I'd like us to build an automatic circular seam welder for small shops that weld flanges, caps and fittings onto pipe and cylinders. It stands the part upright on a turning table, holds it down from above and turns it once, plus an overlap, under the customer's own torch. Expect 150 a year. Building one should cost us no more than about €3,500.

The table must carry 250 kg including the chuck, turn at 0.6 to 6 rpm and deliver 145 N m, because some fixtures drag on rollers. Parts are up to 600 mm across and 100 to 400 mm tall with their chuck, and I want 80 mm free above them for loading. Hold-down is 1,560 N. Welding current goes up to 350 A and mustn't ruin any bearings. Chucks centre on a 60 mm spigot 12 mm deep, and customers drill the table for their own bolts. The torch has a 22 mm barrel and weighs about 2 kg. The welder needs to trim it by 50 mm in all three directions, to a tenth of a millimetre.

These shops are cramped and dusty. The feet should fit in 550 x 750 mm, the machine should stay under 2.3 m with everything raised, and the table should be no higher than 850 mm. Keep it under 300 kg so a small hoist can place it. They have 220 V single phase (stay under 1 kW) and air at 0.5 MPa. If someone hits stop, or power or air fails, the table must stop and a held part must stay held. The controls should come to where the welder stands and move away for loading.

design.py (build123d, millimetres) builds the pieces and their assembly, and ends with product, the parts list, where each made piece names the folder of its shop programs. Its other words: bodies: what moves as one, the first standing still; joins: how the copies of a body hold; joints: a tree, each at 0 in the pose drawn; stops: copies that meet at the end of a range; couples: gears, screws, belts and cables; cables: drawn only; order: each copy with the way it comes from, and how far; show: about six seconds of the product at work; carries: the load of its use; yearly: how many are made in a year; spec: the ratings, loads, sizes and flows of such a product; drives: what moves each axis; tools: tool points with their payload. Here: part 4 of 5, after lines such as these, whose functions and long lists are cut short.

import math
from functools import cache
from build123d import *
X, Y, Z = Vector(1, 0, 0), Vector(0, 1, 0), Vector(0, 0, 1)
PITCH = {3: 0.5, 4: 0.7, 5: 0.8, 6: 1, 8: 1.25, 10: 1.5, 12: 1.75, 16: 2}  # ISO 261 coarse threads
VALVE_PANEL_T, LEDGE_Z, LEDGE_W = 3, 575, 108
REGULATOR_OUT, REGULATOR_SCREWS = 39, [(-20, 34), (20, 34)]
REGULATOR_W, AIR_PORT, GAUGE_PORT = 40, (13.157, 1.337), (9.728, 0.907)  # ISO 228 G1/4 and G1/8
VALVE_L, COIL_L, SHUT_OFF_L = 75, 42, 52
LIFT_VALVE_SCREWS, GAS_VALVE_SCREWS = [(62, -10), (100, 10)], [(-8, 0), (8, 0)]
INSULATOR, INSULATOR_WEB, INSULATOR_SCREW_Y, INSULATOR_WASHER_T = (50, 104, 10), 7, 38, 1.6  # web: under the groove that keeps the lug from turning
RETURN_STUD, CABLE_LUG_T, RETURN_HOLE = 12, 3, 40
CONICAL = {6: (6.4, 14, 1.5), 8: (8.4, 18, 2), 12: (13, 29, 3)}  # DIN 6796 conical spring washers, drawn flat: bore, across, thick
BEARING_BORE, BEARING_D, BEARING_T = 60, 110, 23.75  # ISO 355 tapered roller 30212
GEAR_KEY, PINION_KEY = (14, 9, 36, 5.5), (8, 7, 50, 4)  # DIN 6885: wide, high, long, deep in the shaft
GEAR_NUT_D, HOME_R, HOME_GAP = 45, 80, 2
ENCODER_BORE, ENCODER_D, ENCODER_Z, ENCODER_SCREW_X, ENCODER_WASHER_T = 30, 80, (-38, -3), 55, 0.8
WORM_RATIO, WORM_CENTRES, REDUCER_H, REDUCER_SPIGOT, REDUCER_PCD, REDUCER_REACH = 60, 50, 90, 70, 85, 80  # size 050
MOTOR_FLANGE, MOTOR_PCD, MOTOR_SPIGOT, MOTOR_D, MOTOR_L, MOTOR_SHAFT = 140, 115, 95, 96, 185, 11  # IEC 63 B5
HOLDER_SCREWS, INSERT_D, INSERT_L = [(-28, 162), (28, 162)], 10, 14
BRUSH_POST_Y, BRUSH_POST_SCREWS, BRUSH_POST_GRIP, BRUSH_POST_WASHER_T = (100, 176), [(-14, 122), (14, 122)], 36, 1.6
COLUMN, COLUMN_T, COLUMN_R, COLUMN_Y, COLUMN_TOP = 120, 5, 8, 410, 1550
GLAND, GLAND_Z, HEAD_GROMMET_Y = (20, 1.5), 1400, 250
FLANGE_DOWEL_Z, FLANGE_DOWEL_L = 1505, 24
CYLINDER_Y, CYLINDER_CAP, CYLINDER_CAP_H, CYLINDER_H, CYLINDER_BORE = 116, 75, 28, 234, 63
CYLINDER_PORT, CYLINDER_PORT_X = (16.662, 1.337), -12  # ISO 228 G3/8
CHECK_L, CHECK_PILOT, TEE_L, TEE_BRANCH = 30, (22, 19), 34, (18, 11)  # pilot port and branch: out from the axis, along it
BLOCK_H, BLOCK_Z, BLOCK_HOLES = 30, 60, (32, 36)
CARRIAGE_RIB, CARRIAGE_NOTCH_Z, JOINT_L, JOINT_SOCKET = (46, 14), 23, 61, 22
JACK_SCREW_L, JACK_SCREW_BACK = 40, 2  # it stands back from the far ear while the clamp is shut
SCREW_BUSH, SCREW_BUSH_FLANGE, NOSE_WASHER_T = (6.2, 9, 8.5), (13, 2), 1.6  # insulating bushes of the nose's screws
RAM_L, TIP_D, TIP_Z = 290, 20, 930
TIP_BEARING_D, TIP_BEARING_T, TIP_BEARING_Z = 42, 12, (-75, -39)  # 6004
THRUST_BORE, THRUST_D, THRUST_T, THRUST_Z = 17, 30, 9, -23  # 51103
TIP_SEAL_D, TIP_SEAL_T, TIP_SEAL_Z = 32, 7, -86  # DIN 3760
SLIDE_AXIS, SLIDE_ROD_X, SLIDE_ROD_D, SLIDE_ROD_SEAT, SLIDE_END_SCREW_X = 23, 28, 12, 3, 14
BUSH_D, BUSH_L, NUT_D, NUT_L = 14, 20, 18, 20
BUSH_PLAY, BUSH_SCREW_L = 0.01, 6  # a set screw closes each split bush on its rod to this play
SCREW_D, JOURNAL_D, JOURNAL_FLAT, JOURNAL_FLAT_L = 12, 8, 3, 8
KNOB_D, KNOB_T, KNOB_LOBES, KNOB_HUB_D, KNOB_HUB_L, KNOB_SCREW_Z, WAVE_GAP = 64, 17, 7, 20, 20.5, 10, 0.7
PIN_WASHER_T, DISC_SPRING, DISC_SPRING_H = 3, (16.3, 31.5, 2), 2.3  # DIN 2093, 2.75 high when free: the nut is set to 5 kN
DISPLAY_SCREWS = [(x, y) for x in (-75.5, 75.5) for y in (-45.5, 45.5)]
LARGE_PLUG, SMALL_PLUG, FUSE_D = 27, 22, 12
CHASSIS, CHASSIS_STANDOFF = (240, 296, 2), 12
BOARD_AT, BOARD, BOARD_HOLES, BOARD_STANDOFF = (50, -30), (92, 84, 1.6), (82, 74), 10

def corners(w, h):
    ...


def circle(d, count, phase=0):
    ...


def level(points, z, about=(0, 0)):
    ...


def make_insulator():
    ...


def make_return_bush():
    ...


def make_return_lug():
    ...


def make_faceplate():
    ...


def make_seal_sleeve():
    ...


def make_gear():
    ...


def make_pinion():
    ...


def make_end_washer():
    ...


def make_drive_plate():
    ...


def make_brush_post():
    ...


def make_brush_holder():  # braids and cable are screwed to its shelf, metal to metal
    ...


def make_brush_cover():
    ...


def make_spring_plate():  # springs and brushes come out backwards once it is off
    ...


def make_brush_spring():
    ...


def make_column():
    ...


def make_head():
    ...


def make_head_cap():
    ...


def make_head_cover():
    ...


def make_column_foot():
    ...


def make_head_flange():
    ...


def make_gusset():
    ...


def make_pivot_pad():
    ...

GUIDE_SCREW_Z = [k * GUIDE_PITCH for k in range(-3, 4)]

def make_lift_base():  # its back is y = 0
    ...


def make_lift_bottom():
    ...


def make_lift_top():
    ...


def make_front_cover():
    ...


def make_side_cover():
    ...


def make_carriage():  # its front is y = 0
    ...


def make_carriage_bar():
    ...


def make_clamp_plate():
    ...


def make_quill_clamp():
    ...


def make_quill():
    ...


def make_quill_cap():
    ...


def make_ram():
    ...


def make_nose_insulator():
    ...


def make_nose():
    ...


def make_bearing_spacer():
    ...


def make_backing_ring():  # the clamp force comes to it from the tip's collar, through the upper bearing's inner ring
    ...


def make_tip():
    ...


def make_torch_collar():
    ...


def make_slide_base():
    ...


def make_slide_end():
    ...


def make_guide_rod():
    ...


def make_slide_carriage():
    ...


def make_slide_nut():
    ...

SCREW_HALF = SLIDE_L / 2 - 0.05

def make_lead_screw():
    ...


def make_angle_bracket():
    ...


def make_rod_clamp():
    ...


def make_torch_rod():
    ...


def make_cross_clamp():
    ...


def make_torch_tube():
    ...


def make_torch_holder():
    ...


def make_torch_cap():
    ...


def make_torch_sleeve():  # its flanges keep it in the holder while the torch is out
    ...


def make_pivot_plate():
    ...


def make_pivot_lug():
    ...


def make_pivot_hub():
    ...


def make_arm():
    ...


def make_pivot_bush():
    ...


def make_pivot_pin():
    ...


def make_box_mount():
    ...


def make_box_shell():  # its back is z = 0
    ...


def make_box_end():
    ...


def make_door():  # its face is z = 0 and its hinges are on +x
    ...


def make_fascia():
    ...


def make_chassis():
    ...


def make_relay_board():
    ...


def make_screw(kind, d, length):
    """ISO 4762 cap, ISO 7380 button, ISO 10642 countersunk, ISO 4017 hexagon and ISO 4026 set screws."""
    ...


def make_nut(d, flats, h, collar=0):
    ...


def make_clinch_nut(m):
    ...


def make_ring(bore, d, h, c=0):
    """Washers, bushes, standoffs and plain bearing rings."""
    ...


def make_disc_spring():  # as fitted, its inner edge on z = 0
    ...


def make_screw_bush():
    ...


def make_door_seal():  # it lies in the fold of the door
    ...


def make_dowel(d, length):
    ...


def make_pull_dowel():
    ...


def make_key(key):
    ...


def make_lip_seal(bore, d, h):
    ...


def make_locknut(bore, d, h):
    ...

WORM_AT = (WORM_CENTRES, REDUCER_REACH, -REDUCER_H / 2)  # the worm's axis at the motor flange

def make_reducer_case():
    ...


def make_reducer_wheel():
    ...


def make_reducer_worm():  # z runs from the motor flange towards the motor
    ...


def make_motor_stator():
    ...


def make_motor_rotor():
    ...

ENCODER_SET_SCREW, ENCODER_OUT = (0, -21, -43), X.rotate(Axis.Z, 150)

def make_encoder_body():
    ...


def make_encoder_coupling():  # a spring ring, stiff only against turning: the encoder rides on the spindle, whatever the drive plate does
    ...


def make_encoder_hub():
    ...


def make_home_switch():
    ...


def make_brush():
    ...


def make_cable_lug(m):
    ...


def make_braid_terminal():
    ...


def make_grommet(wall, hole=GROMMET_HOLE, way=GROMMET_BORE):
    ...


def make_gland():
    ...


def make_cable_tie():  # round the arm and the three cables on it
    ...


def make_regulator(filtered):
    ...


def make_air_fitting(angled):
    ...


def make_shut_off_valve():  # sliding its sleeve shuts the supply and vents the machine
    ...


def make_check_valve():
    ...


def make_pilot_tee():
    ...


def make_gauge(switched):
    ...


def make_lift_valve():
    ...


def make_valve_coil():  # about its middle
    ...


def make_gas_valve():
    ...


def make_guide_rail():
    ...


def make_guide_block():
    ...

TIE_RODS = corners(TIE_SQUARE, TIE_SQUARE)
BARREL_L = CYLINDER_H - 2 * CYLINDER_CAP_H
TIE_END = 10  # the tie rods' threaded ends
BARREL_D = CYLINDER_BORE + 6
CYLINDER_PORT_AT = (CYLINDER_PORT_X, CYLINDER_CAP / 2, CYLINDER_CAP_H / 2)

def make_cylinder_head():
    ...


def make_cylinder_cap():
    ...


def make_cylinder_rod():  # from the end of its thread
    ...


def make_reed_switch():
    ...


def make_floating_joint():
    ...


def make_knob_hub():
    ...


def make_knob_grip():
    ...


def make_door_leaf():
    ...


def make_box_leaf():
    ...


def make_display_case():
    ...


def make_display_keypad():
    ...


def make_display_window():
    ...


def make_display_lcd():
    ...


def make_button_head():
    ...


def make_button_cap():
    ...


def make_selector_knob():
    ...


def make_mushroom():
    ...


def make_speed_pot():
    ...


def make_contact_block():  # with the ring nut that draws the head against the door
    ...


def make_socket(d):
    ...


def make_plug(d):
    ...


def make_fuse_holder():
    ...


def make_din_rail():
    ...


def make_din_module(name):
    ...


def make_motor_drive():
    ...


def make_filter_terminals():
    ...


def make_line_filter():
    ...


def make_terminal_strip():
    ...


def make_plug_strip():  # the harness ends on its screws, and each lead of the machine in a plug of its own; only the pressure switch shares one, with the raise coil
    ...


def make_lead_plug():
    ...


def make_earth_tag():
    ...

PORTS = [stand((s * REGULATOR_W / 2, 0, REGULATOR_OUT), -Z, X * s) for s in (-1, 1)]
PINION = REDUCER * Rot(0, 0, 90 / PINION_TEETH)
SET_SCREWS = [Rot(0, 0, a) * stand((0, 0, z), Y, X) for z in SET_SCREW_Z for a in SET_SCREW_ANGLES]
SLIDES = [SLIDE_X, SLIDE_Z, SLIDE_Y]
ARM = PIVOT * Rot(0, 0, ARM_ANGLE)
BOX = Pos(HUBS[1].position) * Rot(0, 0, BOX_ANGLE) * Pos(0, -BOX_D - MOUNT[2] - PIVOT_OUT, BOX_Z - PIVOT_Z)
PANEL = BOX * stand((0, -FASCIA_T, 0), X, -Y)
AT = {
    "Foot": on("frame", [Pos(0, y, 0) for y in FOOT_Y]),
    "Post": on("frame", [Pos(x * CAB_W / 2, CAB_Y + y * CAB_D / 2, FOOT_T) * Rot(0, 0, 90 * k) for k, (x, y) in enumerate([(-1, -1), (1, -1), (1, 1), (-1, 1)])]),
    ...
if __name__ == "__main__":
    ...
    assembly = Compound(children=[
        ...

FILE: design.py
        *[place * make_seal_sleeve() for _, place in AT["Seal sleeve"]],  # Seal sleeve
        *[place * make_locknut(BEARING_BORE, 80, 11) for _, place in AT["Bearing locknut"]],  # Bearing locknut
        *[place * make_gear() for _, place in AT["Gear"]],  # Gear
        *[place * make_key(GEAR_KEY) for _, place in AT["Gear key"]],  # Gear key
        *[place * make_locknut(GEAR_NUT_D, 65, 10) for _, place in AT["Gear locknut"]],  # Gear locknut
        *[place * make_screw("ISO4017", 8, 12) for _, place in AT["Home bolt"]],  # Home bolt
        *[place * make_faceplate() for _, place in AT["Faceplate"]],  # Faceplate
        *[place * make_screw("ISO4762", 8, 25) for _, place in AT["Faceplate screw"]],  # Faceplate screw
        *[place * make_dowel(8, 20) for _, place in AT["Faceplate dowel"]],  # Faceplate dowel
        *[place * make_drive_plate() for _, place in AT["Drive plate"]],  # Drive plate
        *[place * make_ring(10.5, 20, 2) for _, place in AT["Drive plate washer"]],  # Drive plate washer
        *[place * make_screw("ISO4762", 10, 30) for _, place in AT["Drive plate screw"]],  # Drive plate screw
        *[place * make_reducer_case() for _, place in AT["Reducer case"]],  # Reducer case
        *[place * make_reducer_wheel() for _, place in AT["Reducer wheel"]],  # Reducer wheel
        *[place * make_reducer_worm() for _, place in AT["Reducer worm"]],  # Reducer worm
        *[place * make_screw("ISO4762", 8, 22) for _, place in AT["Reducer screw"]],  # Reducer screw
        *[place * make_motor_stator() for _, place in AT["Motor stator"]],  # Motor stator
        *[place * make_motor_rotor() for _, place in AT["Motor rotor"]],  # Motor rotor
        *[place * make_screw("ISO4762", 8, 20) for _, place in AT["Motor screw"]],  # Motor screw
        *[place * make_pinion() for _, place in AT["Pinion"]],  # Pinion
        *[place * make_key(PINION_KEY) for _, place in AT["Pinion key"]],  # Pinion key
        *[place * make_end_washer() for _, place in AT["End washer"]],  # End washer
        *[place * make_screw("ISO4762", 8, 25) for _, place in AT["Pinion screw"]],  # Pinion screw
        *[place * make_encoder_body() for _, place in AT["Encoder body"]],  # Encoder body
        *[place * make_encoder_hub() for _, place in AT["Encoder hub"]],  # Encoder hub
        *[place * make_encoder_coupling() for _, place in AT["Encoder coupling"]],  # Encoder coupling
        *[place * make_ring(4.3, 9, ENCODER_WASHER_T) for _, place in AT["Encoder washer"]],  # Encoder washer
        *[place * make_screw("ISO4762", 4, 12) for _, place in AT["Encoder screw"]],  # Encoder screw
        *[place * make_screw("ISO4026", 4, 6) for _, place in AT["Encoder set screw"]],  # Encoder set screw
        *[place * make_home_switch() for _, place in AT["Home switch"]],  # Home switch
        *[place * make_nut(12, 18, 6) for _, place in AT["Home switch nut"]],  # Home switch nut
        *[place * make_brush_post() for _, place in AT["Brush post"]],  # Brush post
        *[place * make_screw("ISO4762", 8, 50) for _, place in AT["Brush post screw"]],  # Brush post screw
        *[place * make_ring(8.4, 16, BRUSH_POST_WASHER_T) for _, place in AT["Brush post washer"]],  # Brush post washer
        *[place * make_ring(6, INSERT_D, INSERT_L) for _, place in AT["Post insert"]],  # Post insert
        *[place * make_brush_holder() for _, place in AT["Brush holder"]],  # Brush holder
        *[place * make_brush() for _, place in AT["Brush"]],  # Brush
        *[place * make_brush_spring() for _, place in AT["Brush spring"]],  # Brush spring
        *[place * make_brush_cover() for _, place in AT["Brush cover"]],  # Brush cover
        *[place * make_spring_plate() for _, place in AT["Spring plate"]],  # Spring plate
        *[place * make_screw("ISO7380", 4, 8) for _, place in AT["Brush cover screw"]],  # Brush cover screw
        *[place * make_screw("ISO4762", 4, 12) for _, place in AT["Spring plate screw"]],  # Spring plate screw
        *[place * make_braid_terminal() for _, place in AT["Braid terminal"]],  # Braid terminal
        *[place * make_ring(*CONICAL[6]) for _, place in AT["Terminal washer"]],  # Terminal washer
        *[place * make_screw("ISO4762", 6, 14) for _, place in AT["Terminal screw"]],  # Terminal screw
        *[place * make_screw("ISO4762", 6, 16) for _, place in AT["Brush holder screw"]],  # Brush holder screw
        *[place * make_cable_lug(8) for _, place in AT["Cable lug"]],  # Cable lug
        *[place * make_ring(*CONICAL[8]) for _, place in AT["Cable lug washer"]],  # Cable lug washer
        *[place * make_screw("ISO4762", 8, 16) for _, place in AT["Cable lug screw"]],  # Cable lug screw
        *[place * make_insulator() for _, place in AT["Insulator"]],  # Insulator
        *[place * make_clinch_nut(6) for _, place in AT["Insulator nut"]],  # Insulator nut
        *[place * make_ring(6.4, 12, INSULATOR_WASHER_T) for _, place in AT["Insulator washer"]],  # Insulator washer
        *[place * make_screw("ISO4762", 6, 20) for _, place in AT["Insulator screw"]],  # Insulator screw
        *[place * make_return_bush() for _, place in AT["Return bush"]],  # Return bush
        *[place * make_return_lug() for _, place in AT["Return lug"]],  # Return lug
        *[place * make_screw("ISO4017", RETURN_STUD, 45) for _, place in AT["Return bolt"]],  # Return bolt
        *[place * make_ring(*CONICAL[RETURN_STUD]) for _, place in AT["Return washer"]],  # Return washer
        *[place * make_nut(RETURN_STUD, 18, 10.8) for _, place in AT["Return nut"]],  # Return nut
        *[place * make_cable_lug(RETURN_STUD) for _, place in AT["Return cable lug"]],  # Return cable lug
        *[place * make_regulator(True) for _, place in AT["Filter regulator"]],  # Filter regulator
        *[place * make_regulator(False) for _, place in AT["Clamp regulator"]],  # Clamp regulator
        *[place * make_gauge(False) for _, place in AT["Gauge"]],  # Gauge
        *[place * make_gauge(True) for _, place in AT["Pressure switch"]],  # Pressure switch
        *[place * make_shut_off_valve() for _, place in AT["Shut-off valve"]],  # Shut-off valve
        *[place * make_air_fitting(False) for _, place in AT["Air fitting"]],  # Air fitting
        *[place * make_air_fitting(True) for _, place in AT["Air elbow"]],  # Air elbow
        *[place * make_screw("ISO7380", 4, 12) for _, place in AT["Regulator screw"]],  # Regulator screw
        *[place * make_nut(4, 7, 3.2, 1.8) for _, place in AT["Regulator nut"]],  # Regulator nut
        *[place * make_lift_valve() for _, place in AT["Lift valve"]],  # Lift valve
        *[place * make_valve_coil() for _, place in AT["Lift valve coil"]],  # Lift valve coil
        *[place * make_gas_valve() for _, place in AT["Gas valve"]],  # Gas valve
        *[place * make_screw("ISO7380", 4, 10) for _, place in AT["Valve screw"]],  # Valve screw
        *[place * make_grommet(VALVE_PANEL_T) for _, place in AT["Panel grommet"]],  # Panel grommet
        *[place * make_column() for _, place in AT["Column"]],  # Column
        *[place * make_head() for _, place in AT["Head"]],  # Head
        *[place * make_head_cap() for _, place in AT["Head cap"]],  # Head cap
        *[place * make_head_cover() for _, place in AT["Head cover"]],  # Head cover
        *[place * make_screw("ISO7380", 5, 8) for _, place in AT["Head cover screw"]],  # Head cover screw
        *[place * make_column_foot() for _, place in AT["Column foot"]],  # Column foot
        *[place * make_head_flange() for _, place in AT["Head flange"]],  # Head flange
        *[place * make_gusset() for _, place in AT["Gusset"]],  # Gusset
        *[place * make_pivot_pad() for _, place in AT["Pivot pad"]],  # Pivot pad
        *[place * make_ring(10.5, 20, 2) for _, place in AT["Column washer"]],  # Column washer
        *[place * make_screw("ISO4762", 10, 30) for _, place in AT["Column bolt"]],  # Column bolt
        *[place * make_dowel(8, 28) for _, place in AT["Column dowel"]],  # Column dowel
        *[place * make_grommet(COLUMN_T) for _, place in AT["Head grommet"]],  # Head grommet
        *[place * make_gland() for _, place in AT["Cable gland"]],  # Cable gland
        *[place * make_lift_base() for _, place in AT["Lift base"]],  # Lift base
        *[place * make_dowel(8, FLANGE_DOWEL_L) for _, place in AT["Flange dowel"]],  # Flange dowel
        *[place * make_screw("ISO4762", 10, 30) for _, place in AT["Flange bolt"]],  # Flange bolt
        *[place * make_lift_top() for _, place in AT["Lift top"]],  # Lift top
        *[place * make_lift_bottom() for _, place in AT["Lift bottom"]],  # Lift bottom
        *[place * make_screw("ISO4762", 8, 25) for _, place in AT["Lift end screw"]],  # Lift end screw
        *[place * make_guide_rail() for _, place in AT["Guide rail"]],  # Guide rail
        *[place * make_guide_block() for _, place in AT["Guide block"]],  # Guide block
        *[place * make_screw("ISO4762", 6, 16) for _, place in AT["Guide screw"]],  # Guide screw
        *[place * make_carriage() for _, place in AT["Carriage"]],  # Carriage
        *[place * make_screw("ISO4762", 5, 20) for _, place in AT["Block screw"]],  # Block screw
        *[place * make_carriage_bar() for _, place in AT["Carriage bar"]],  # Carriage bar
        *[place * make_dowel(6, 16) for _, place in AT["Bar dowel"]],  # Bar dowel
        *[place * make_screw("ISO4762", 6, 16) for _, place in AT["Bar screw"]],  # Bar screw
        *[place * make_floating_joint() for _, place in AT["Floating joint"]],  # Floating joint
        *[place * make_nut(16, 24, 8) for _, place in AT["Rod nut"]],  # Rod nut
        *[place * make_cylinder_head() for _, place in AT["Cylinder head"]],  # Cylinder head
        *[place * make_ring(CYLINDER_BORE, BARREL_D, BARREL_L) for _, place in AT["Cylinder barrel"]],  # Cylinder barrel
        *[place * make_dowel(8, BARREL_L + 2 * TIE_END) for _, place in AT["Tie rod"]],  # Tie rod
        *[place * make_cylinder_cap() for _, place in AT["Cylinder cap"]],  # Cylinder cap
        *[place * make_cylinder_rod() for _, place in AT["Cylinder rod"]],  # Cylinder rod
        *[place * make_check_valve() for _, place in AT["Check valve"]],  # Check valve
        *[place * make_pilot_tee() for _, place in AT["Pilot tee"]],  # Pilot tee
        *[place * make_reed_switch() for _, place in AT["Reed switch"]],  # Reed switch
        *[place * make_screw("ISO4762", 8, 25) for _, place in AT["Cylinder screw"]],  # Cylinder screw
        *[place * make_front_cover() for _, place in AT["Front cover"]],  # Front cover
        *[place * make_side_cover() for _, place in AT["Side cover"]],  # Side cover
        *[place * make_screw("ISO7380", 4, 8) for _, place in AT["Cover screw"]],  # Cover screw
        *[place * make_clamp_plate() for _, place in AT["Clamp plate"]],  # Clamp plate
        *[place * make_screw("ISO4762", 8, 22) for _, place in AT["Clamp plate screw"]],  # Clamp plate screw
        *[place * make_quill_clamp() for _, place in AT["Quill clamp"]],  # Quill clamp
        *[place * make_screw("ISO10642", 8, 25) for _, place in AT["Clamp back screw"]],  # Clamp back screw
        *[place * make_screw("ISO4762", 8, 30) for _, place in AT["Clamp screw"]],  # Clamp screw
        *[place * make_screw("ISO4762", 8, JACK_SCREW_L) for _, place in AT["Jack screw"]],  # Jack screw
        *[place * make_quill() for _, place in AT["Quill"]],  # Quill
        *[place * make_quill_cap() for _, place in AT["Quill cap"]],  # Quill cap
        *[place * make_screw("ISO4762", 5, 16) for _, place in AT["Quill cap screw"]],  # Quill cap screw
        *[place * make_ram() for _, place in AT["Ram"]],  # Ram
        *[place * make_screw("ISO4762", 10, 20) for _, place in AT["Ram screw"]],  # Ram screw
        *[place * make_nut(10, 16, 5) for _, place in AT["Ram screw nut"]],  # Ram screw nut
        *[place * make_nose() for _, place in AT["Nose"]],  # Nose
        *[place * make_nose_insulator() for _, place in AT["Nose insulator"]],  # Nose insulator
        *[place * make_screw_bush() for _, place in AT["Nose screw bush"]],  # Nose screw bush
        *[place * make_ring(6.4, 12, NOSE_WASHER_T) for _, place in AT["Nose washer"]],  # Nose washer
        *[place * make_screw("ISO4762", 6, 25) for _, place in AT["Nose screw"]],  # Nose screw
        *[place * make_tip() for _, place in AT["Tip"]],  # Tip
        *[place * make_ring(27, TIP_BEARING_D, TIP_BEARING_T, 0.4) for _, place in AT["Tip bearing outer ring"]],  # Tip bearing outer ring
        *[place * make_ring(TIP_D, 27, TIP_BEARING_T, 0.4) for _, place in AT["Tip bearing inner ring"]],  # Tip bearing inner ring
        *[place * make_bearing_spacer() for _, place in AT["Bearing spacer"]],  # Bearing spacer
        *[place * make_backing_ring() for _, place in AT["Backing ring"]],  # Backing ring
        *[place * make_ring(THRUST_BORE, THRUST_D - 0.2, THRUST_T / 2, 0.3) for _, place in AT["Thrust shaft washer"]],  # Thrust shaft washer
        *[place * make_ring(THRUST_BORE + 1, THRUST_D, THRUST_T / 2, 0.3) for _, place in AT["Thrust housing washer"]],  # Thrust housing washer
        *[place * make_lip_seal(TIP_D, TIP_SEAL_D, TIP_SEAL_T) for _, place in AT["Tip seal"]],  # Tip seal
        *[place * make_torch_collar() for _, place in AT["Torch collar"]],  # Torch collar
        *[place * make_screw("ISO4762", 6, 25) for _, place in AT["Collar screw"]],  # Collar screw
        *[place * make_slide_base() for _, place in AT["Slide base"]],  # Slide base
        *[place * make_screw("ISO4762", 5, 12) for _, place in AT["Slide base screw"]],  # Slide base screw
        *[place * make_slide_end() for _, place in AT["Slide end"]],  # Slide end
        *[place * make_screw("ISO4762", 4, 16) for _, place in AT["Slide end screw"]],  # Slide end screw
        *[place * make_guide_rod() for _, place in AT["Guide rod"]],  # Guide rod
        *[place * make_screw("ISO4762", 5, 16) for _, place in AT["Guide rod screw"]],  # Guide rod screw
        *[place * make_slide_carriage() for _, place in AT["Slide carriage"]],  # Slide carriage
        *[place * make_ring(SLIDE_ROD_D + BUSH_PLAY, BUSH_D + 0.03, BUSH_L, 0.3) for _, place in AT["Slide bush"]],  # Slide bush
        *[place * make_screw("ISO4026", 5, BUSH_SCREW_L) for _, place in AT["Bush set screw"]],  # Bush set screw
        *[place * make_slide_nut() for _, place in AT["Slide nut"]],  # Slide nut
        *[place * make_lead_screw() for _, place in AT["Lead screw"]],  # Lead screw
        *[place * make_ring(8.4, 16, 0.5) for _, place in AT["Wave washer"]],  # Wave washer
        *[place * make_knob_hub() for _, place in AT["Knob hub"]],  # Knob hub
        *[place * make_knob_grip() for _, place in AT["Knob grip"]],  # Knob grip
        *[place * make_screw("ISO4026", 4, 6) for _, place in AT["Knob set screw"]],  # Knob set screw
        *[place * make_angle_bracket() for _, place in AT["Angle bracket"]],  # Angle bracket
        *[place * make_screw("ISO10642", 5, 20) for _, place in AT["Bracket screw"]],  # Bracket screw
        *[place * make_rod_clamp() for _, place in AT["Rod clamp"]],  # Rod clamp
        *[place * make_screw("ISO4762", 5, 45) for _, place in AT["Rod clamp screw"]],  # Rod clamp screw
        *[place * make_torch_rod() for _, place in AT["Torch rod"]],  # Torch rod
        *[place * make_cross_clamp() for _, place in AT["Cross clamp"]],  # Cross clamp
        *[place * make_screw("ISO4762", 5, 25) for _, place in AT["Cross clamp screw"]],  # Cross clamp screw
        *[place * make_torch_tube() for _, place in AT["Torch tube"]],  # Torch tube
        *[place * make_torch_holder() for _, place in AT["Torch holder"]],  # Torch holder
        *[place * make_torch_cap() for _, place in AT["Torch cap"]],  # Torch cap
        *[place * make_torch_sleeve() for _, place in AT["Torch sleeve"]],  # Torch sleeve
        *[place * make_screw("ISO4762", 5, 30) for _, place in AT["Torch holder screw"]],  # Torch holder screw
        *[place * make_screw("ISO4762", 5, 25) for _, place in AT["Torch cap screw"]],  # Torch cap screw
        *[place * make_pivot_plate() for _, place in AT["Pivot plate"]],  # Pivot plate
        *[place * make_ring(10.5, 20, 2) for _, place in AT["Pivot washer"]],  # Pivot washer
        *[place * make_screw("ISO4762", 10, 20) for _, place in AT["Pivot bolt"]],  # Pivot bolt
        *[place * make_pivot_lug() for _, place in AT["Pivot lug"]],  # Pivot lug
        *[place * make_pivot_pin() for _, place in AT["Pivot pin"]],  # Pivot pin
        *[place * make_ring(17, 30, PIN_WASHER_T) for _, place in AT["Pin washer"]],  # Pin washer
        *[place * make_disc_spring() for _, place in AT["Disc spring"]],  # Disc spring
        *[place * make_nut(16, 24, 14.8, 4.8) for _, place in AT["Pin nut"]],  # Pin nut
        *[place * make_pivot_hub() for _, place in AT["Pivot hub"]],  # Pivot hub
        *[place * make_arm() for _, place in AT["Arm"]],  # Arm
        *[place * make_pivot_bush() for _, place in AT["Pivot bush"]],  # Pivot bush
        *[place * make_pull_dowel() for _, place in AT["Stop pin"]],  # Stop pin
        *[place * make_cable_tie() for _, place in AT["Cable tie"]],  # Cable tie
        *[place * make_box_mount() for _, place in AT["Box mount"]],  # Box mount
        *[place * make_box_shell() for _, place in AT["Box shell"]],  # Box shell
        *[place * make_box_end() for _, place in AT["Box end"]],  # Box end
        *[place * make_screw("ISO4762", 6, 8) for _, place in AT["Ear screw"]],  # Ear screw
        *[place * make_door() for _, place in AT["Door"]],  # Door
        *[place * make_door_seal() for _, place in AT["Door seal"]],  # Door seal
        *[place * make_clinch_nut(4) for _, place in AT["Door nut"]],  # Door nut
        *[place * make_screw("ISO7380", 4, 6) for _, place in AT["Door screw"]],  # Door screw
        *[place * make_box_leaf() for _, place in AT["Hinge box leaf"]],  # Hinge box leaf
        *[place * make_door_leaf() for _, place in AT["Hinge door leaf"]],  # Hinge door leaf
        *[place * make_clinch_nut(3) for _, place in AT["Hinge nut"]],  # Hinge nut
        *[place * make_screw("ISO7380", 3, 5) for _, place in AT["Hinge screw"]],  # Hinge screw
        *[place * make_fascia() for _, place in AT["Fascia"]],  # Fascia
        *[place * make_display_case() for _, place in AT["Display case"]],  # Display case
        *[place * make_display_keypad() for _, place in AT["Display keypad"]],  # Display keypad
        *[place * make_display_window() for _, place in AT["Display window"]],  # Display window
        *[place * make_display_lcd() for _, place in AT["Display glass"]],  # Display glass
        *[place * make_screw("ISO4762", 3, 6) for _, place in AT["Display screw"]],  # Display screw
        *[place * make_button_head() for _, place in AT["Lamp bezel"]],  # Lamp bezel
        *[place * make_button_cap() for _, place in AT["Lamp lens"]],  # Lamp lens
        *[place * make_button_head() for _, place in AT["Green bezel"]],  # Green bezel
        *[place * make_button_cap() for _, place in AT["Green button"]],  # Green button
        *[place * make_button_head() for _, place in AT["Yellow bezel"]],  # Yellow bezel
        *[place * make_button_cap() for _, place in AT["Yellow button"]],  # Yellow button
        *[place * make_button_head() for _, place in AT["Selector bezel"]],  # Selector bezel
        *[place * make_selector_knob() for _, place in AT["Selector knob"]],  # Selector knob
        *[place * make_button_head() for _, place in AT["Stop bezel"]],  # Stop bezel
        *[place * make_mushroom() for _, place in AT["Stop mushroom"]],  # Stop mushroom
        *[place * make_speed_pot() for _, place in AT["Speed potentiometer"]],  # Speed potentiometer
        *[place * make_contact_block() for _, place in AT["Contact block"]],  # Contact block
        *[place * make_socket(LARGE_PLUG) for _, place in AT["Harness socket"]],  # Harness socket
        *[place * make_nut(LARGE_PLUG, 32, 5) for _, place in AT["Harness socket nut"]],  # Harness socket nut
        *[place * make_plug(LARGE_PLUG) for _, place in AT["Harness plug"]],  # Harness plug
        *[place * make_socket(SMALL_PLUG) for _, place in AT["Mains socket"]],  # Mains socket
        *[place * make_socket(SMALL_PLUG) for _, place in AT["Trigger socket"]],  # Trigger socket
        *[place * make_socket(SMALL_PLUG) for _, place in AT["Mains inlet"]],  # Mains inlet
        *[place * make_socket(SMALL_PLUG) for _, place in AT["Welder socket"]],  # Welder socket
        *[place * make_nut(SMALL_PLUG, 27, 5) for _, place in AT["Socket nut"]],  # Socket nut
        *[place * make_plug(SMALL_PLUG) for _, place in AT["Mains plug"]],  # Mains plug
        *[place * make_plug(SMALL_PLUG) for _, place in AT["Trigger plug"]],  # Trigger plug
        *[place * make_fuse_holder() for _, place in AT["Fuse holder"]],  # Fuse holder
        *[place * make_nut(FUSE_D, 18, 6) for _, place in AT["Fuse holder nut"]],  # Fuse holder nut
        *[place * make_ring(4, 7.1, CHASSIS_STANDOFF) for _, place in AT["Chassis standoff"]],  # Chassis standoff
        *[place * make_chassis() for _, place in AT["Chassis"]],  # Chassis
        *[place * make_clinch_nut(4) for _, place in AT["Chassis nut"]],  # Chassis nut
        *[place * make_screw("ISO7380", 4, 8) for _, place in AT["Chassis screw"]],  # Chassis screw
        *[place * make_din_rail() for _, place in AT["DIN rail"]],  # DIN rail
        *[place * make_screw("ISO7380", 4, 6) for _, place in AT["DIN rail screw"]],  # DIN rail screw
        *[place * make_din_module("Breaker") for _, place in AT["Breaker"]],  # Breaker
        *[place * make_din_module("Power supply") for _, place in AT["Power supply"]],  # Power supply
        *[place * make_din_module("PLC") for _, place in AT["PLC"]],  # PLC
        *[place * make_din_module("Safety relay") for _, place in AT["Safety relay"]],  # Safety relay
        *[place * make_motor_drive() for _, place in AT["Motor drive"]],  # Motor drive
        *[place * make_line_filter() for _, place in AT["Line filter"]],  # Line filter
        *[place * make_filter_terminals() for _, place in AT["Line filter terminals"]],  # Line filter terminals
        *[place * make_terminal_strip() for _, place in AT["Terminal strip"]],  # Terminal strip
        *[place * make_plug_strip() for _, place in AT["Plug strip"]],  # Plug strip
        *[place * make_lead_plug() for _, place in AT["Lead plug"]],  # Lead plug
        *[place * make_screw("ISO7380", 4, 6) for _, place in AT["Unit screw"]],  # Unit screw
        *[place * make_earth_tag() for _, place in AT["Earth tag"]],  # Earth tag
        *[place * make_screw("ISO7380", 4, 6) for _, place in AT["Earth screw"]],  # Earth screw
        *[place * make_dowel(4, 10) for _, place in AT["Stud"]],  # Stud
        *[place * make_nut(4, 7, 3.2, 1.8) for _, place in AT["Stud nut"]],  # Stud nut
        *[place * make_ring(3, 4.2, BOARD_STANDOFF) for _, place in AT["Board standoff"]],  # Board standoff
        *[place * make_relay_board() for _, place in AT["Relay board"]],  # Relay board
        *[place * make_screw("ISO4762", 3, 6) for _, place in AT["Board screw"]],  # Board screw
    ])


# What each piece is

S235, DC01, C45, AL, PHENOLIC = "mild steel S235", "steel DC01", "steel C45", "aluminium 6061-T6", "phenolic laminate"
BLUE, ORANGE, CREAM, CHARCOAL, OLIVE = "#1868c0 paint", "#dd4a1e paint", "#d6d6ca paint", "#2a2d31 paint", "#4c4c32 paint"
BLACK, ZINC = "#1f2022 anodised", "zinc steel"
TAPERED, THRUST_BEARING = "tapered roller bearing 30212, 60x110x23.75", "thrust ball bearing 51103, 17x30x9"
WORM_GEARBOX = "worm gearbox reducer size 050, 60:1, bore 25, input 63 B5"
DC_MOTOR = "permanent-magnet DC motor 180 V 250 W 1500 rpm, 63 B5"
ENCODER = "hollow-shaft incremental encoder, 24 V, 3600 pulses, bore 30, with spring stator coupling"
LINEAR_GUIDE = "linear guide size 20, rail 390 tapped from below, two blocks"
AIR_CYLINDER = "tie-rod air cylinder ISO 15552 63x150, cushioned, magnetic piston"
AIR_VALVE = "5/3 solenoid air valve G1/4, spring-centred with both outlets vented, two coils 24 V 3 W"
LINE_FILTER = "mains line filter 250 V 6 A with screw terminals"
PLUG_TERMINALS = "pluggable terminal strip with eight coded, latching 4-pole plugs, 320 V 12 A, finger safe"
DOOR_HINGE = "cabinet hinge 50 mm with a stop at 120 degrees"
STAR_KNOB = "star knob 64 with steel hub, bore 8"
TEXT_DISPLAY = "text display 24 V 4 W with seven keys, 162x102"
PILOT_LAMP, SELECTOR, STOP_SWITCH = "22 mm LED pilot lamp 24 V, red", "22 mm selector switch", "22 mm latching emergency stop button"
GREEN_BUTTON, YELLOW_BUTTON = "22 mm push button, green", "22 mm push button, yellow"


def inner(d, pitch, points, into, depth, male=False):
    return [{"male": male, "d": d, "pitch": pitch or PITCH[d], "from": list(p), "to": list(Vector(p) + into * depth)} for p in points]


def outer(d, pitch, z0, z1):
    return inner(d, pitch, [(0, 0, z0)], Z, z1 - z0, True)


def made(material, finish, threads=()):
    return {"material": material, "finish": finish} | ({"threads": threads} if threads else {})


def bought(name, finish="blackened steel"):
    return {"bought": name, "finish": finish}


def unit(name, finish, grams, threads=(), **more):
    return bought(name, finish) | {"grams": grams} | ({"threads": threads} if threads else {}) | more


SOCKET_THREADS, PLUG_THREAD = outer(SMALL_PLUG, 1, 0, -10) + outer(SMALL_PLUG, 1, 3, 16), inner(SMALL_PLUG, 1, [(0, 0, 7)], Z, 10)
REGULATOR_THREADS = [t for port in PORTS for t in inner(*AIR_PORT, [port.position], -port.z_axis.direction, 9)] + inner(*GAUGE_PORT, [(0, 0, REGULATOR_OUT + 20)], -Z, 8)
CYLINDER_PORT_THREAD = inner(*CYLINDER_PORT, [CYLINDER_PORT_AT], -Y, 10)

PIECES = {
    "Foot": made(S235, BLUE),
    "Post": made(S235, BLUE),
    "End rail": made(S235, BLUE),
    "Side rail": made(S235, BLUE),
    "Floor": made(DC01, BLUE),
    "Top plate": made(S235, BLUE),
    "Drive post": made(S235, BLUE),
    "Drum lug": made(S235, BLUE),
    "Way grommet": unit("cable grommet 50 x 44 x 14", "black rubber", 12, material="rubber EPDM"),
    "Front panel": made(DC01, BLUE),
    "Rear panel": made(DC01, BLUE),
    "Left panel": made(DC01, BLUE),
    "Valve panel": made(DC01, BLUE),
    "Panel screw": bought("ISO7380 M5x8", BLUE),
    "Valve panel screw": bought("ISO4762 M5x8"),
    "Drum": made(DC01, BLUE),
    "Duct": made(DC01, BLUE),
    "Drum screw": bought("ISO4762 M5x12"),
    "Spindle housing": made("cast iron", "cast iron"),
    "Grease nipple": unit("grease nipple DIN 71412 A M6", ZINC, 3, outer(6, 0, 0, -5.5)),
    "Housing screw": bought("ISO4762 M10x30"),
    "Bearing cup": unit(TAPERED, "steel", 300),
    "Bearing cone": unit(TAPERED, "steel", 580),
    "Upper seal": unit("radial shaft seal DIN 3760 105x130x12", "black rubber", 65, material="rubber NBR"),
    "Spindle seal": unit("radial shaft seal DIN 3760 80x115x10", "black rubber", 55, material="rubber NBR"),
    "Spindle": made("alloy steel 42CrMo4", "steel"),
    "Return ring": made("copper", "copper"),
    "Return ring screw": bought("ISO10642 M6x30"),
    "Seal collar": made(C45, "steel"),
    "Seal sleeve": made(C45, "steel"),
    "Bearing locknut": unit("self-locking bearing nut M60x2, KM 12 size", "blackened steel", 170, inner(BEARING_BORE, 2, [(0, 0, 0)], Z, 11)),
    "Gear": made(C45, "steel"),
    "Gear key": unit("parallel key DIN 6885 A 14x9x36", "steel", 32),
    "Gear locknut": unit("self-locking bearing nut M45x1.5, KM 9 size", "blackened steel", 120, inner(GEAR_NUT_D, 1.5, [(0, 0, 0)], Z, 10)),
    "Home bolt": bought("ISO4017 M8x12", ZINC),
    "Faceplate": made(C45, "blackened steel"),
    "Faceplate screw": bought("ISO4762 M8x25"),
    "Faceplate dowel": bought("ISO2338 8x20", "steel"),
    "Drive plate": made(S235, BLUE),
    "Drive plate washer": bought("ISO7089 M10", ZINC),
    "Drive plate screw": bought("ISO4762 M10x30"),
    "Reducer case": unit(WORM_GEARBOX, "#8fa3b8 paint", 2100, inner(8, 0, level(circle(REDUCER_PCD, 4, 45), 0), -Z, 12) + inner(8, 0, [(WORM_AT[0] + u, WORM_AT[1], WORM_AT[2] + v) for u, v in circle(MOTOR_PCD, 4, 45)], -Y, 10)),
    "Reducer wheel": unit(WORM_GEARBOX, "bronze", 1050),
    "Reducer worm": unit(WORM_GEARBOX, "steel", 350),
    "Reducer screw": bought("ISO4762 M8x22"),
    "Motor stator": unit(DC_MOTOR, "dark grey paint", 3900),
    "Motor rotor": unit(DC_MOTOR, "steel", 2100),
    "Motor screw": bought("ISO4762 M8x20"),
    "Pinion": made("alloy steel 42CrMo4", "steel"),
    "Pinion key": unit("parallel key DIN 6885 A 8x7x50", "steel", 21),
    "End washer": made(S235, "blackened steel"),
    "Pinion screw": bought("ISO4762 M8x25"),
    "Encoder body": unit(ENCODER, "black plastic", 380),
    "Encoder hub": unit(ENCODER, "aluminium", 90, inner(4, 0, [ENCODER_SET_SCREW], Y, 6)),
    "Encoder coupling": unit(ENCODER, "steel", 9),
    "Encoder washer": bought("ISO7089 M4", ZINC),
    "Encoder screw": bought("ISO4762 M4x12"),
    "Encoder set screw": bought("ISO4026 M4x6"),
    "Home switch": unit("inductive proximity switch M12x1, 24 V PNP, 4 mm", "nickel", 40, outer(12, 1, 0, -50)),
    "Home switch nut": bought("ISO4035 M12x1", ZINC),
    "Brush post": made(PHENOLIC, "#6b4226 plastic"),
    "Brush post screw": bought("ISO4762 M8x50"),
    "Brush post washer": bought("ISO7089 M8", ZINC),
    "Post insert": unit("screw-in brass insert M6, M10 x 14", "brass", 5, outer(INSERT_D, 0, INSERT_L, 0) + inner(6, 0, [(0, 0, INSERT_L)], -Z, INSERT_L), material="brass C360"),
    "Brush holder": made("brass C360", "brass"),
    "Brush": unit("copper-graphite earth brush 20x25x45 with braid, 200 A", "#6e4a3a paint", 120, material="copper"),
    "Brush spring": made("spring steel", "steel"),
    "Brush cover": made("galvanised steel DX51D", ZINC),
    "Spring plate": made("galvanised steel DX51D", ZINC),
    "Brush cover screw": bought("ISO7380 M4x8", ZINC),
    "Spring plate screw": bought("ISO4762 M4x12"),
    "Braid terminal": unit("copper terminal for 25 mm2 braid, M6", "tin", 8, material="copper"),
    "Terminal washer": unit("conical spring washer DIN 6796 M6", ZINC, 1.4),
    "Terminal screw": bought("ISO4762 M6x14", ZINC),
    "Brush holder screw": bought("ISO4762 M6x16"),
    "Cable lug": unit("angled copper cable lug 70 mm2, M8", "copper", 45, material="copper"),
    "Cable lug washer": unit("conical spring washer DIN 6796 M8", ZINC, 3),
    "Cable lug screw": bought("ISO4762 M8x16", ZINC),
    "Insulator": made(PHENOLIC, "#2a2220 plastic"),
    "Insulator nut": bought("CLINCH M6", ZINC),
    "Insulator washer": bought("ISO7089 M6"),
    "Insulator screw": bought("ISO4762 M6x20"),
    "Return bush": made("copper", "tin"),
    "Return lug": made("copper", "tin"),
    "Return bolt": bought("ISO4017 M12x45", ZINC),
    "Return washer": unit("conical spring washer DIN 6796 M12", ZINC, 12),
    "Return nut": bought("ISO4032 M12", ZINC),
    "Return cable lug": unit("angled copper cable lug 70 mm2, M12", "copper", 50, material="copper"),
    "Filter regulator": unit("air filter regulator with backflow valve G1/4, 0.05 to 0.85 MPa, with bracket", "#8d9296 paint", 225, REGULATOR_THREADS),
    "Clamp regulator": unit("air regulator G1/4, 0.05 to 0.85 MPa, with bracket", "#4a5a66 paint", 160, REGULATOR_THREADS),
    "Gauge": unit("pressure gauge 40 mm, 1 MPa, G1/8", "#303032 paint", 55, outer(*GAUGE_PORT, 0, -7)),
    "Pressure switch": unit("pressure gauge 40 mm with adjustable switch contact 24 V, 1 MPa, G1/8", "#303032 paint", 75, outer(*GAUGE_PORT, 0, -7)),
    "Shut-off valve": unit("lockable 3/2 hand slide valve G1/4, venting", "nickel", 75, outer(*AIR_PORT, 0, -7) + inner(*AIR_PORT, [(0, 0, SHUT_OFF_L)], -Z, 9)),
    "Air fitting": unit("push-in fitting G1/4 for 8 mm tube", "nickel", 17, outer(*AIR_PORT, 0, -7)),
    "Air elbow": unit("swivel push-in elbow G1/4 for 8 mm tube", "black plastic", 22, outer(*AIR_PORT, 0, -7)),
    "Regulator screw": bought("ISO7380 M4x12", ZINC),
    "Regulator nut": bought("ISO10511 M4", ZINC),
    "Lift valve": unit(AIR_VALVE, "#d9d2bd paint", 150, inner(4, 0, level(LIFT_VALVE_SCREWS, 0), Z, 8)),
    "Lift valve coil": unit(AIR_VALVE, "black plastic", 80),
    "Gas valve": unit("2/2 shielding gas solenoid valve, 24 V 5 W", "#3a3c3e paint", 140, inner(4, 0, level(GAS_VALVE_SCREWS, 0), Z, 8)),
    "Valve screw": bought("ISO7380 M4x10", ZINC),
    "Panel grommet": unit("cable grommet 20 x 14 x 3", "black rubber", 3, material="rubber EPDM"),
    "Column": made(S235, BLUE),
    "Head": made(S235, BLUE),
    "Head cap": made(S235, BLUE),
    "Head cover": made(DC01, BLUE),
    "Head cover screw": bought("ISO7380 M5x8", ZINC),
    "Column foot": made(S235, BLUE),
    "Head flange": made(S235, BLUE),
    "Gusset": made(S235, BLUE),
    "Pivot pad": made(S235, BLUE),
    "Column washer": bought("ISO7089 M10", ZINC),
    "Column bolt": bought("ISO4762 M10x30"),
    "Column dowel": bought("ISO2338 8x28", "steel"),
    "Head grommet": unit("cable grommet 20 x 14 x 5", "black rubber", 4, material="rubber EPDM"),
    "Cable gland": unit("cable gland M20x1.5 with strain relief, for 6 to 12 mm", "black plastic", 11, outer(*GLAND, 0, -9), material="PA6"),
    "Lift base": made(S235, ORANGE),
    "Flange dowel": bought("ISO2338 8x24", "steel"),
    "Flange bolt": bought("ISO4762 M10x30"),
    "Lift top": made(S235, ORANGE),
    "Lift bottom": made(S235, ORANGE),
    "Lift end screw": bought("ISO4762 M8x25"),
    "Guide rail": unit(LINEAR_GUIDE, "steel", 860, inner(6, 0, [(0, 0, z) for z in GUIDE_SCREW_Z], -Y, 10)),
    "Guide block": unit(LINEAR_GUIDE, "steel", 300, inner(5, 0, [(x, -BLOCK_H, z) for x, z in corners(*BLOCK_HOLES)], Y, 6.5)),
    "Guide screw": bought("ISO4762 M6x16"),
    "Carriage": made(AL, "aluminium"),
    "Block screw": bought("ISO4762 M5x20"),
    "Carriage bar": made(AL, "aluminium"),
    "Bar dowel": bought("ISO2338 6x16", "steel"),
    "Bar screw": bought("ISO4762 M6x16"),
    "Floating joint": unit("floating joint M16x1.5", "blackened steel", 330, outer(16, 1.5, 0, -20) + inner(16, 1.5, [(0, 0, JOINT_L)], -Z, JOINT_SOCKET + 3)),
    "Rod nut": bought("ISO4035 M16x1.5", ZINC),
    "Cylinder head": unit(AIR_CYLINDER, "#4b5866 paint", 400, inner(8, 0, level(TIE_RODS, 0), Z, CYLINDER_CAP_H) + CYLINDER_PORT_THREAD),
    "Cylinder barrel": unit(AIR_CYLINDER, "aluminium", 300),
    "Tie rod": unit(AIR_CYLINDER, ZINC, 80, outer(8, 0, TIE_END, 0) + outer(8, 0, BARREL_L + TIE_END, BARREL_L + 2 * TIE_END)),
    "Cylinder cap": unit(AIR_CYLINDER, "#4b5866 paint", 380, inner(8, 0, level(TIE_RODS, 0), Z, TIE_END + 4) + CYLINDER_PORT_THREAD),

    "Cylinder rod": unit(AIR_CYLINDER, "chrome", 800, outer(16, 1.5, 32, 0)),
    "Check valve": unit("pilot-operated air check valve G3/8 with throttle and bleed button, inlet G1/4, pilot 4 mm", "nickel", 70, outer(*CYLINDER_PORT, 0, -8) + inner(*AIR_PORT, [(0, 0, CHECK_L)], -Z, 9)),
    "Pilot tee": unit("push-in run tee G1/4 for 8 mm tube, branch 4 mm", "black plastic", 24, outer(*AIR_PORT, 0, -7)),
    "Reed switch": unit("cylinder reed switch 24 V with tie-rod clip", "light grey plastic", 20, material="PA6"),
    "Cylinder screw": bought("ISO4762 M8x25"),
    "Front cover": made(DC01, ORANGE),
    "Side cover": made(DC01, ORANGE),
    "Cover screw": bought("ISO7380 M4x8", ZINC),
    "Clamp plate": made(S235, CHARCOAL),
    "Clamp plate screw": bought("ISO4762 M8x22"),
    "Quill clamp": made(AL, CHARCOAL),
    "Clamp back screw": bought("ISO10642 M8x25"),
    "Clamp screw": bought("ISO4762 M8x30"),
    "Jack screw": bought("ISO4762 M8x40"),
    "Quill": made(S235, "blackened steel"),
    "Quill cap": made(S235, "blackened steel"),
    "Quill cap screw": bought("ISO4762 M5x16", ZINC),
    "Ram": made(C45, "blackened steel"),
    "Ram screw": bought("ISO4762 M10x20"),
    "Ram screw nut": bought("ISO4035 M10"),
    "Nose": made(C45, "blackened steel"),
    "Nose insulator": made(PHENOLIC, "#2a2220 plastic"),
    "Nose screw bush": unit("insulating shoulder bush M6, 9 x 8.5, flange 13 x 2", "black plastic", 1, material="PPS-GF40"),
    "Nose washer": bought("ISO7089 M6"),
    "Nose screw": bought("ISO4762 M6x25"),
    "Tip": made("alloy steel 42CrMo4", "blackened steel"),
    "Tip bearing outer ring": bought("BEARING 6004", "steel"),
    "Tip bearing inner ring": bought("BEARING 6004", "steel"),
    "Bearing spacer": made(C45, "steel"),
    "Backing ring": made(C45, "steel"),
    "Thrust shaft washer": unit(THRUST_BEARING, "steel", 13),
    "Thrust housing washer": unit(THRUST_BEARING, "steel", 12),
    "Tip seal": unit("radial shaft seal DIN 3760 20x32x7", "black rubber", 6, material="rubber FKM"),
    "Torch collar": made(AL, BLACK),
    "Collar screw": bought("ISO4762 M6x25"),
    "Slide base": made(AL, BLACK),
    "Slide base screw": bought("ISO4762 M5x12"),
    "Slide end": made(AL, BLACK),
    "Slide end screw": bought("ISO4762 M4x16"),
    "Guide rod": made("hardened shaft steel", "chrome"),
    "Guide rod screw": bought("ISO4762 M5x16"),
    "Slide carriage": made(AL, BLACK),
    "Slide bush": unit("wrapped bronze bush ISO 3547 12x14x20", "bronze", 7),
    "Bush set screw": bought("ISO4026 M5x6"),
    "Slide nut": made("phosphor bronze", "bronze", inner(SCREW_D, 0, [(0, 0, 0)], Z, NUT_L)),
    "Lead screw": made(C45, "blackened steel", outer(SCREW_D, 0, -SCREW_HALF, SCREW_HALF)),
    "Wave washer": bought("DIN137 M8"),
    "Knob hub": unit(STAR_KNOB, ZINC, 55, inner(4, 0, [(KNOB_HUB_D / 2, 0, KNOB_SCREW_Z)], -X, 6)),
    "Knob grip": unit(STAR_KNOB, "#232325 plastic", 55),
    "Knob set screw": bought("ISO4026 M4x6"),
    "Angle bracket": made(AL, BLACK),
    "Bracket screw": bought("ISO10642 M5x20"),
    "Rod clamp": made(AL, BLACK),
    "Rod clamp screw": bought("ISO4762 M5x45"),
    "Torch rod": made(S235, ZINC),
    "Cross clamp": made(AL, "aluminium"),
    "Cross clamp screw": bought("ISO4762 M5x25"),
    "Torch tube": made(AL, "aluminium"),
    "Torch holder": made(AL, "aluminium"),
    "Torch cap": made(AL, "aluminium"),
    "Torch sleeve": made(PHENOLIC, "#8a7560 plastic"),
    "Torch holder screw": bought("ISO4762 M5x30"),
    "Torch cap screw": bought("ISO4762 M5x25"),
    "Pivot plate": made(S235, BLUE),
    "Pivot washer": bought("ISO7089 M10"),
    "Pivot bolt": bought("ISO4762 M10x20"),
    "Pivot lug": made(S235, BLUE),
    "Pivot pin": made(C45, BLUE),
    "Pin washer": bought("ISO7089 M16"),
    "Disc spring": unit("disc spring DIN 2093 31.5x16.3x2", "blackened steel", 9, material="spring steel"),
    "Pin nut": bought("ISO7040 M16"),
    "Pivot hub": made(S235, BLUE),
    "Arm": made(S235, BLUE),
    "Pivot bush": made("phosphor bronze", "bronze"),
    "Stop pin": unit("hardened pull dowel ISO 8735 8x30", "steel", 10),
    "Cable tie": unit("cable tie 4.8 x 300", "black plastic", 2, material="PA6"),
    "Box mount": made(S235, BLUE),
    "Box shell": made(DC01, CREAM),
    "Box end": made(DC01, CREAM),
    "Ear screw": bought("ISO4762 M6x8"),
    "Door": made(DC01, CREAM),
    "Door seal": unit("self-adhesive sponge sealing strip 8 x 3.5, 250 long", "black rubber", 1.5, material="foam"),
    "Door nut": bought("CLINCH M4", ZINC),
    "Door screw": bought("ISO7380 M4x6", ZINC),
    "Hinge box leaf": unit(DOOR_HINGE, "chrome", 22),
    "Hinge door leaf": unit(DOOR_HINGE, "chrome", 18),
    "Hinge nut": bought("CLINCH M3", ZINC),
    "Hinge screw": bought("ISO7380 M3x5", ZINC),
    "Fascia": made("aluminium 5052-H32", "#2b343d anodised"),
    "Display case": unit(TEXT_DISPLAY, "#bfc2c0 plastic", 260, inner(3, 0, level(DISPLAY_SCREWS, 0), Z, 4.5)),
    "Display keypad": unit(TEXT_DISPLAY, "#77828f plastic", 10),
    "Display window": unit(TEXT_DISPLAY, "#33465a plastic", 6),
    "Display glass": unit(TEXT_DISPLAY, "#5f8f35 plastic", 24),
    "Display screw": bought("ISO4762 M3x6", ZINC),
    "Lamp bezel": unit(PILOT_LAMP, "black plastic", 12, outer(22, 1, 0, -16)),
    "Lamp lens": unit(PILOT_LAMP, "#d8231e plastic", 3),
    "Green bezel": unit(GREEN_BUTTON, "black plastic", 12, outer(22, 1, 0, -16)),
    "Green button": unit(GREEN_BUTTON, "#12a079 plastic", 3),
    "Yellow bezel": unit(YELLOW_BUTTON, "black plastic", 12, outer(22, 1, 0, -16)),
    "Yellow button": unit(YELLOW_BUTTON, "#e3a008 plastic", 3),
    "Selector bezel": unit(SELECTOR, "black plastic", 12, outer(22, 1, 0, -16)),
    "Selector knob": unit(SELECTOR, "black plastic", 6),
    "Stop bezel": unit(STOP_SWITCH, "black plastic", 12, outer(22, 1, 0, -16)),
    "Stop mushroom": unit(STOP_SWITCH, "#a3333b plastic", 14),
    "Speed potentiometer": unit("22 mm panel potentiometer 10k with knob", "#a3a9ae plastic", 25, outer(22, 1, 0, -16)),
    "Contact block": unit("22 mm contact and terminal block with ring nut, 24 V 3 A", "dark grey plastic", 30, inner(22, 1, [(0, 0, 0)], -Z, 15)),
    "Harness socket": unit("round panel socket, 19 poles, 250 V 5 A", OLIVE, 45, outer(LARGE_PLUG, 1, 0, -10) + outer(LARGE_PLUG, 1, 3, 16)),
    "Harness socket nut": unit("panel nut M27x1", "nickel", 10, inner(LARGE_PLUG, 1, [(0, 0, 0)], Z, 5)),
    "Harness plug": unit("round keyed cable plug, 19 poles, 250 V 5 A", OLIVE, 70, inner(LARGE_PLUG, 1, [(0, 0, 7)], Z, 10)),
    "Mains socket": unit("round panel socket, 3 pins with leading earth, 250 V 13 A", OLIVE, 30, SOCKET_THREADS),
    "Trigger socket": unit("round panel socket, 2 sleeves, 250 V 13 A", OLIVE, 30, SOCKET_THREADS),
    "Mains inlet": unit("round keyed bayonet inlet, 3 pins with leading earth, 250 V 13 A", OLIVE, 30, SOCKET_THREADS[:1]),
    "Welder socket": unit("round keyed bayonet socket, 2 sleeves, 250 V 13 A", OLIVE, 30, SOCKET_THREADS[:1]),
    "Socket nut": unit("panel nut M22x1", "nickel", 8, inner(SMALL_PLUG, 1, [(0, 0, 0)], Z, 5)),
    "Mains plug": unit("round keyed cable plug with cord clamp, 3 sleeves, 250 V 13 A", OLIVE, 50, PLUG_THREAD),
    "Trigger plug": unit("round keyed cable plug with cord clamp, 2 pins, 250 V 13 A", OLIVE, 50, PLUG_THREAD),
    "Fuse holder": unit("panel fuse holder 5x20 with 250 V fuse", "black plastic", 8, outer(FUSE_D, 1, 0, -12)),
    "Fuse holder nut": bought("ISO4035 M12x1", ZINC),
    "Chassis standoff": bought("STANDOFF M4x12", ZINC),
    "Chassis": made("galvanised steel DX51D", ZINC),
    "Chassis nut": bought("CLINCH M4", ZINC),
    "Chassis screw": bought("ISO7380 M4x8", ZINC),
    "DIN rail": unit("mounting rail EN 60715 35x7.5", ZINC, 70),
    "DIN rail screw": bought("ISO7380 M4x6", ZINC),
    "Breaker": unit("circuit breaker 2-pole 230 V C6, DIN rail clip", "white plastic", 220),
    "Power supply": unit("switching power supply 230 V to 24 V 60 W, DIN rail clip", "#35538a plastic", 330),
    "PLC": unit("PLC 24 V, 14 inputs with counter, 10 transistor outputs, DIN rail clip", "light grey plastic", 350),
    "Safety relay": unit("emergency stop safety relay 24 V, 4 contacts 230 V 6 A and a signal output, DIN rail clip", "yellow plastic", 190),
    "Motor drive": unit("reversing DC motor drive 230 V in, 180 V 4 A out, with current limit", "aluminium", 380),
    "Line filter": unit(LINE_FILTER, "nickel", 110),
    "Line filter terminals": unit(LINE_FILTER, "black plastic", 10),
    "Terminal strip": unit("terminal strip 15 ways, 400 V 15 A, finger safe", "#2f8f4e plastic", 70),
    "Plug strip": unit(PLUG_TERMINALS, "#2f8f4e plastic", 95),
    "Lead plug": unit(PLUG_TERMINALS, "#2f8f4e plastic", 7),
    "Unit screw": bought("ISO7380 M4x6", ZINC),
    "Earth tag": unit("earth ring terminal M4", "brass", 1, material="brass C260"),
    "Earth screw": bought("ISO7380 M4x6", ZINC),
    "Stud": bought("STUD M4x10", ZINC),
    "Stud nut": bought("ISO10511 M4", ZINC),
    "Board standoff": bought("STANDOFF M3x10", ZINC),
    "Relay board": made("FR4", "green plastic"),
    "Board screw": bought("ISO4762 M3x6", ZINC),
}
for name, piece in PIECES.items():
    if "bought" not in piece:
        piece["folder"] = name.lower().replace(" ", "_")


def copies(name, *numbers):
    return [f"{name}-{k}" for k in numbers or range(1, len(AT[name]) + 1)]


def pairs(kind, first, second):
    """Joins copy to copy, or many copies to one."""
    return [[a, b, kind] for a, b in zip(first, second * len(first) if len(second) == 1 else second)]


def spot(frame, *p):
    return (frame * Pos(*p)).position if p else frame.position


def way(frame, v=Z):
    return spot(frame, *v) - frame.position


# Order of assembly


def put(names, side=Z, travel=200):
    names = [names] if isinstance(names, str) else names
    return [{"put": [n if n[0] == "@" or n[-1].isdigit() else n + "-1" for n in names], "from": list(side), "travel": travel}]


def first(*names):
    return [{"put": put(list(names))[0]["put"]}]


def fit(name, *numbers, travel=60, side=Z):
    """Screws, nuts and the like, each along its own axis."""
    steps = {}
    for copy in copies(name, *numbers):
        place = AT[name][int(copy.rpartition("-")[2]) - 1][1]
        steps.setdefault(tuple(round(v, 5) + 0 for v in way(place, side)), []).append(copy)
    return [step for out, names in steps.items() for step in put(names, out, travel)]


def group(name, *steps):
    return [{"group": name, "steps": [s for some in steps for s in some]}]


def slide_steps(k):
    frame, nth = SLIDES[k], lambda name, each, *which: copies(name, *[k * each + i for i in which or range(1, each + 1)])
    numbers = lambda each, *which: [k * each + i for i in which or range(1, each + 1)]
    along, out = way(frame), way(frame, Y)
    return [
        *put(nth("Slide base", 1), out), *fit("Slide base screw", *numbers(4)),
        *group(f"slide {k + 1}", first(*nth("Slide carriage", 1)), put(nth("Slide bush", 4, 1, 2), along, 40), put(nth("Slide bush", 4, 3, 4), -along, 40), put(nth("Slide nut", 1), along, 40),
               put(nth("Lead screw", 1), along), put(nth("Guide rod", 2), along), put(nth("Slide end", 2, 1), along), put(nth("Slide end", 2, 2), -along), fit("Guide rod screw", *numbers(4)),
               fit("Bush set screw", *numbers(4), travel=20)),
        *put(f"@slide {k + 1}", out), *fit("Slide end screw", *numbers(4)),
        *put(nth("Wave washer", 1), along, 40), *put(nth("Knob hub", 1) + nth("Knob grip", 1), along, 40), *fit("Knob set screw", *numbers(1), travel=20)]


BOX_FRONT, BOX_RIGHT, ARM_OUT = way(PANEL), way(BOX, X), way(ARM, X)
OPERATORS = {"Lamp bezel": "Lamp lens", "Green bezel": "Green button", "Yellow bezel": "Yellow button", "Selector bezel": "Selector knob", "Stop bezel": "Stop mushroom"}

# Weldments are coated before anything is fitted to them
# Screws in what turns, the set screws and the guides' screws get medium threadlocker
# Cables and hoses are drawn through the column on the bench, by its hand hole and its open foot
# With the tailstock hung, the column is shifted on its seat until the tip runs true to the table; it is then bolted down, and its dowel holes are drilled and reamed through both plates
ORDER = [
    *first(*copies("Foot")), *put(copies("Post")), *put(copies("End rail", 1, 2), Z, 600), *put(copies("Side rail", 1, 2), Z, 600), *put("Floor", Z, 600),
    *put(copies("End rail", 3, 4)), *put(copies("Side rail", 3, 4)),
    *group("top", first("Top plate"), put(copies("Drive post"), -Z), put(copies("Drum lug"))), *put("@top"),
    *group("rear panel", first("Rear panel"), fit("Stud", 1, 2, 3, side=-Z)), *put("@rear panel", Y),
    *fit("Way grommet", travel=30), *fit("Mains inlet"), *fit("Welder socket"), *fit("Socket nut", 3, 4), *fit("Plug strip"), *fit("Earth tag", 4), *fit("Stud nut", 1, 2, 3),
    *group("spindle", first("Spindle"), put("Return ring", -Z, 350), fit("Return ring screw"), put("Faceplate dowel"), put("Seal collar", -Z, 350), put("Bearing cone-1", -Z, 350)),
    *group("cartridge", first("Spindle housing"), put("Bearing cup-1"), put("Bearing cup-2", -Z), put("Upper seal"), fit("Grease nipple", travel=20), put("@spindle", Z, 320),
           put("Bearing cone-2", -Z), put("Spindle seal", -Z), put("Seal sleeve", -Z), put("Bearing locknut", -Z), put("Gear key", X, 30)),
    *put("@cartridge", Z, 320), *fit("Housing screw", travel=120),
    *group("gear", first("Gear"), fit("Home bolt")), *put("@gear", -Z), *put("Gear locknut", -Z),
    *group("pinion", first("Pinion"), put("Pinion key", way(PINION, X), 30)),
    *group("drive", first("Reducer case", "Reducer wheel", "Reducer worm"), put(["Motor stator", "Motor rotor"], Y), fit("Motor screw", travel=200), put("Drive plate"), fit("Reducer screw"),
           put("@pinion"), put("End washer", -Z), fit("Pinion screw"), put("Home switch", -Z), fit("Home switch nut")),
    {"put": ["@drive"], "path": [[0, 0, -130], [-450, 0, 0]]}, *fit("Drive plate washer"), *fit("Drive plate screw"),
    *put(["Encoder body", "Encoder hub", "Encoder coupling"], -Z), *fit("Encoder washer"), *fit("Encoder screw"), *fit("Encoder set screw", travel=20), *fit("Earth tag", 2, 3), *fit("Earth screw", 2, 3),
    *put("Brush post"), *fit("Post insert"), *fit("Brush post washer"), *fit("Brush post screw", travel=80),
    *group("brush holder", first("Brush holder"), put("Brush cover"), fit("Brush cover screw")), *put("@brush holder", Y, 60), *fit("Brush holder screw"),
    *fit("Cable lug", side=-Z), *fit("Cable lug washer"), *fit("Cable lug screw"),
    *put("Drum"), *fit("Drum screw", 1, 2, 3, 4, travel=30), *put("Faceplate"), *fit("Faceplate screw"),
    *[{"put": copies(name), "path": [[0, back, 0], [0, 0, 16], [0, 80, 0]]} for name, back in (("Brush", 90.5), ("Brush spring", 48), ("Spring plate", 15))],
    *fit("Spring plate screw", travel=20), *fit("Braid terminal"), *fit("Terminal washer"), *fit("Terminal screw"),
    *group("column", first("Column foot"), put("Column"), put("Head"), put("Head cap", Y), put("Head flange", -Y), put("Gusset", X), put("Pivot pad", X), fit("Head grommet", travel=20), fit("Cable gland")),
    *put("@column"), *fit("Column washer"), *fit("Column bolt"), *put("Head cover", Y), *fit("Head cover screw"),
    {"put": ["Duct-1"], "path": [[0, 12, 0], [0, 0, 150]]}, *fit("Drum screw", 5, 6, travel=30),
    *group("cylinder", first("Cylinder head", "Cylinder barrel", "Cylinder cap", "Cylinder rod", *copies("Tie rod")), fit("Check valve"), fit("Pilot tee"), put("Lift top", -Z, 250), fit("Cylinder screw"), put("Rod nut", -Z),
           put("Reed switch-1", (X - Y).normalized(), 30), put("Reed switch-2", (Y - X).normalized(), 30)),
    *group("lift", first("Lift base"), fit("Flange dowel"), put(["Guide rail-1", *copies("Guide block", 1, 2)], -Y), put(["Guide rail-2", *copies("Guide block", 3, 4)], -Y), fit("Guide screw"),
           put("Carriage", -Y), fit("Block screw"), put("Floating joint", Z, 250), put("@cylinder"), put("Lift bottom", -Z), fit("Lift end screw"),
           fit("Bar dowel", 1, 2, 3, 4), put("Carriage bar-1", X), put("Carriage bar-2", -X), fit("Bar screw"), fit("Bar dowel", 5, 6),
           put("Front cover", -Y), put("Side cover-1", X), put("Side cover-2", -X), fit("Cover screw")),
    *put("@lift", -Y), *fit("Flange bolt"),
    *group("tip", first("Tip"), put(["Tip bearing outer ring-1", "Tip bearing inner ring-1"], -Z), put("Bearing spacer"), put(["Tip bearing outer ring-2", "Tip bearing inner ring-2"]),
           put("Backing ring"), put(["Thrust shaft washer", "Thrust housing washer"])),
    *group("ram", first("Nose"), put("@tip"), put("Tip seal", -Z), put("Nose insulator"), put("Ram"), fit("Nose screw bush"), fit("Nose washer"), fit("Nose screw")),
    *[step for k in range(1, 5) for step in group(f"ram screw {k}", first(f"Ram screw-{k}"), fit("Ram screw nut", k, side=-Z))],
    *group("tailstock", first("Quill clamp"), put("Clamp plate", Y), fit("Clamp back screw"), fit("Jack screw"), put("Quill", Z, 700), put("Quill cap"), fit("Quill cap screw"), fit("Clamp screw"),
           put("Torch collar", -Z), fit("Collar screw"), put("@ram", -Z, 260), *[put(f"@ram screw {k + 1}", way(place), 40) for k, place in enumerate(SET_SCREWS)]),
    *put("@tailstock", -Y), *fit("Clamp plate screw"), *fit("Column dowel"),
    *slide_steps(0), *slide_steps(1), *put("Angle bracket", -Y), *fit("Bracket screw"), *slide_steps(2),
    *put("Rod clamp", -X), *put("Torch rod", Z, 300), *fit("Rod clamp screw"), *put("Cross clamp", -Z), *fit("Cross clamp screw", 1),
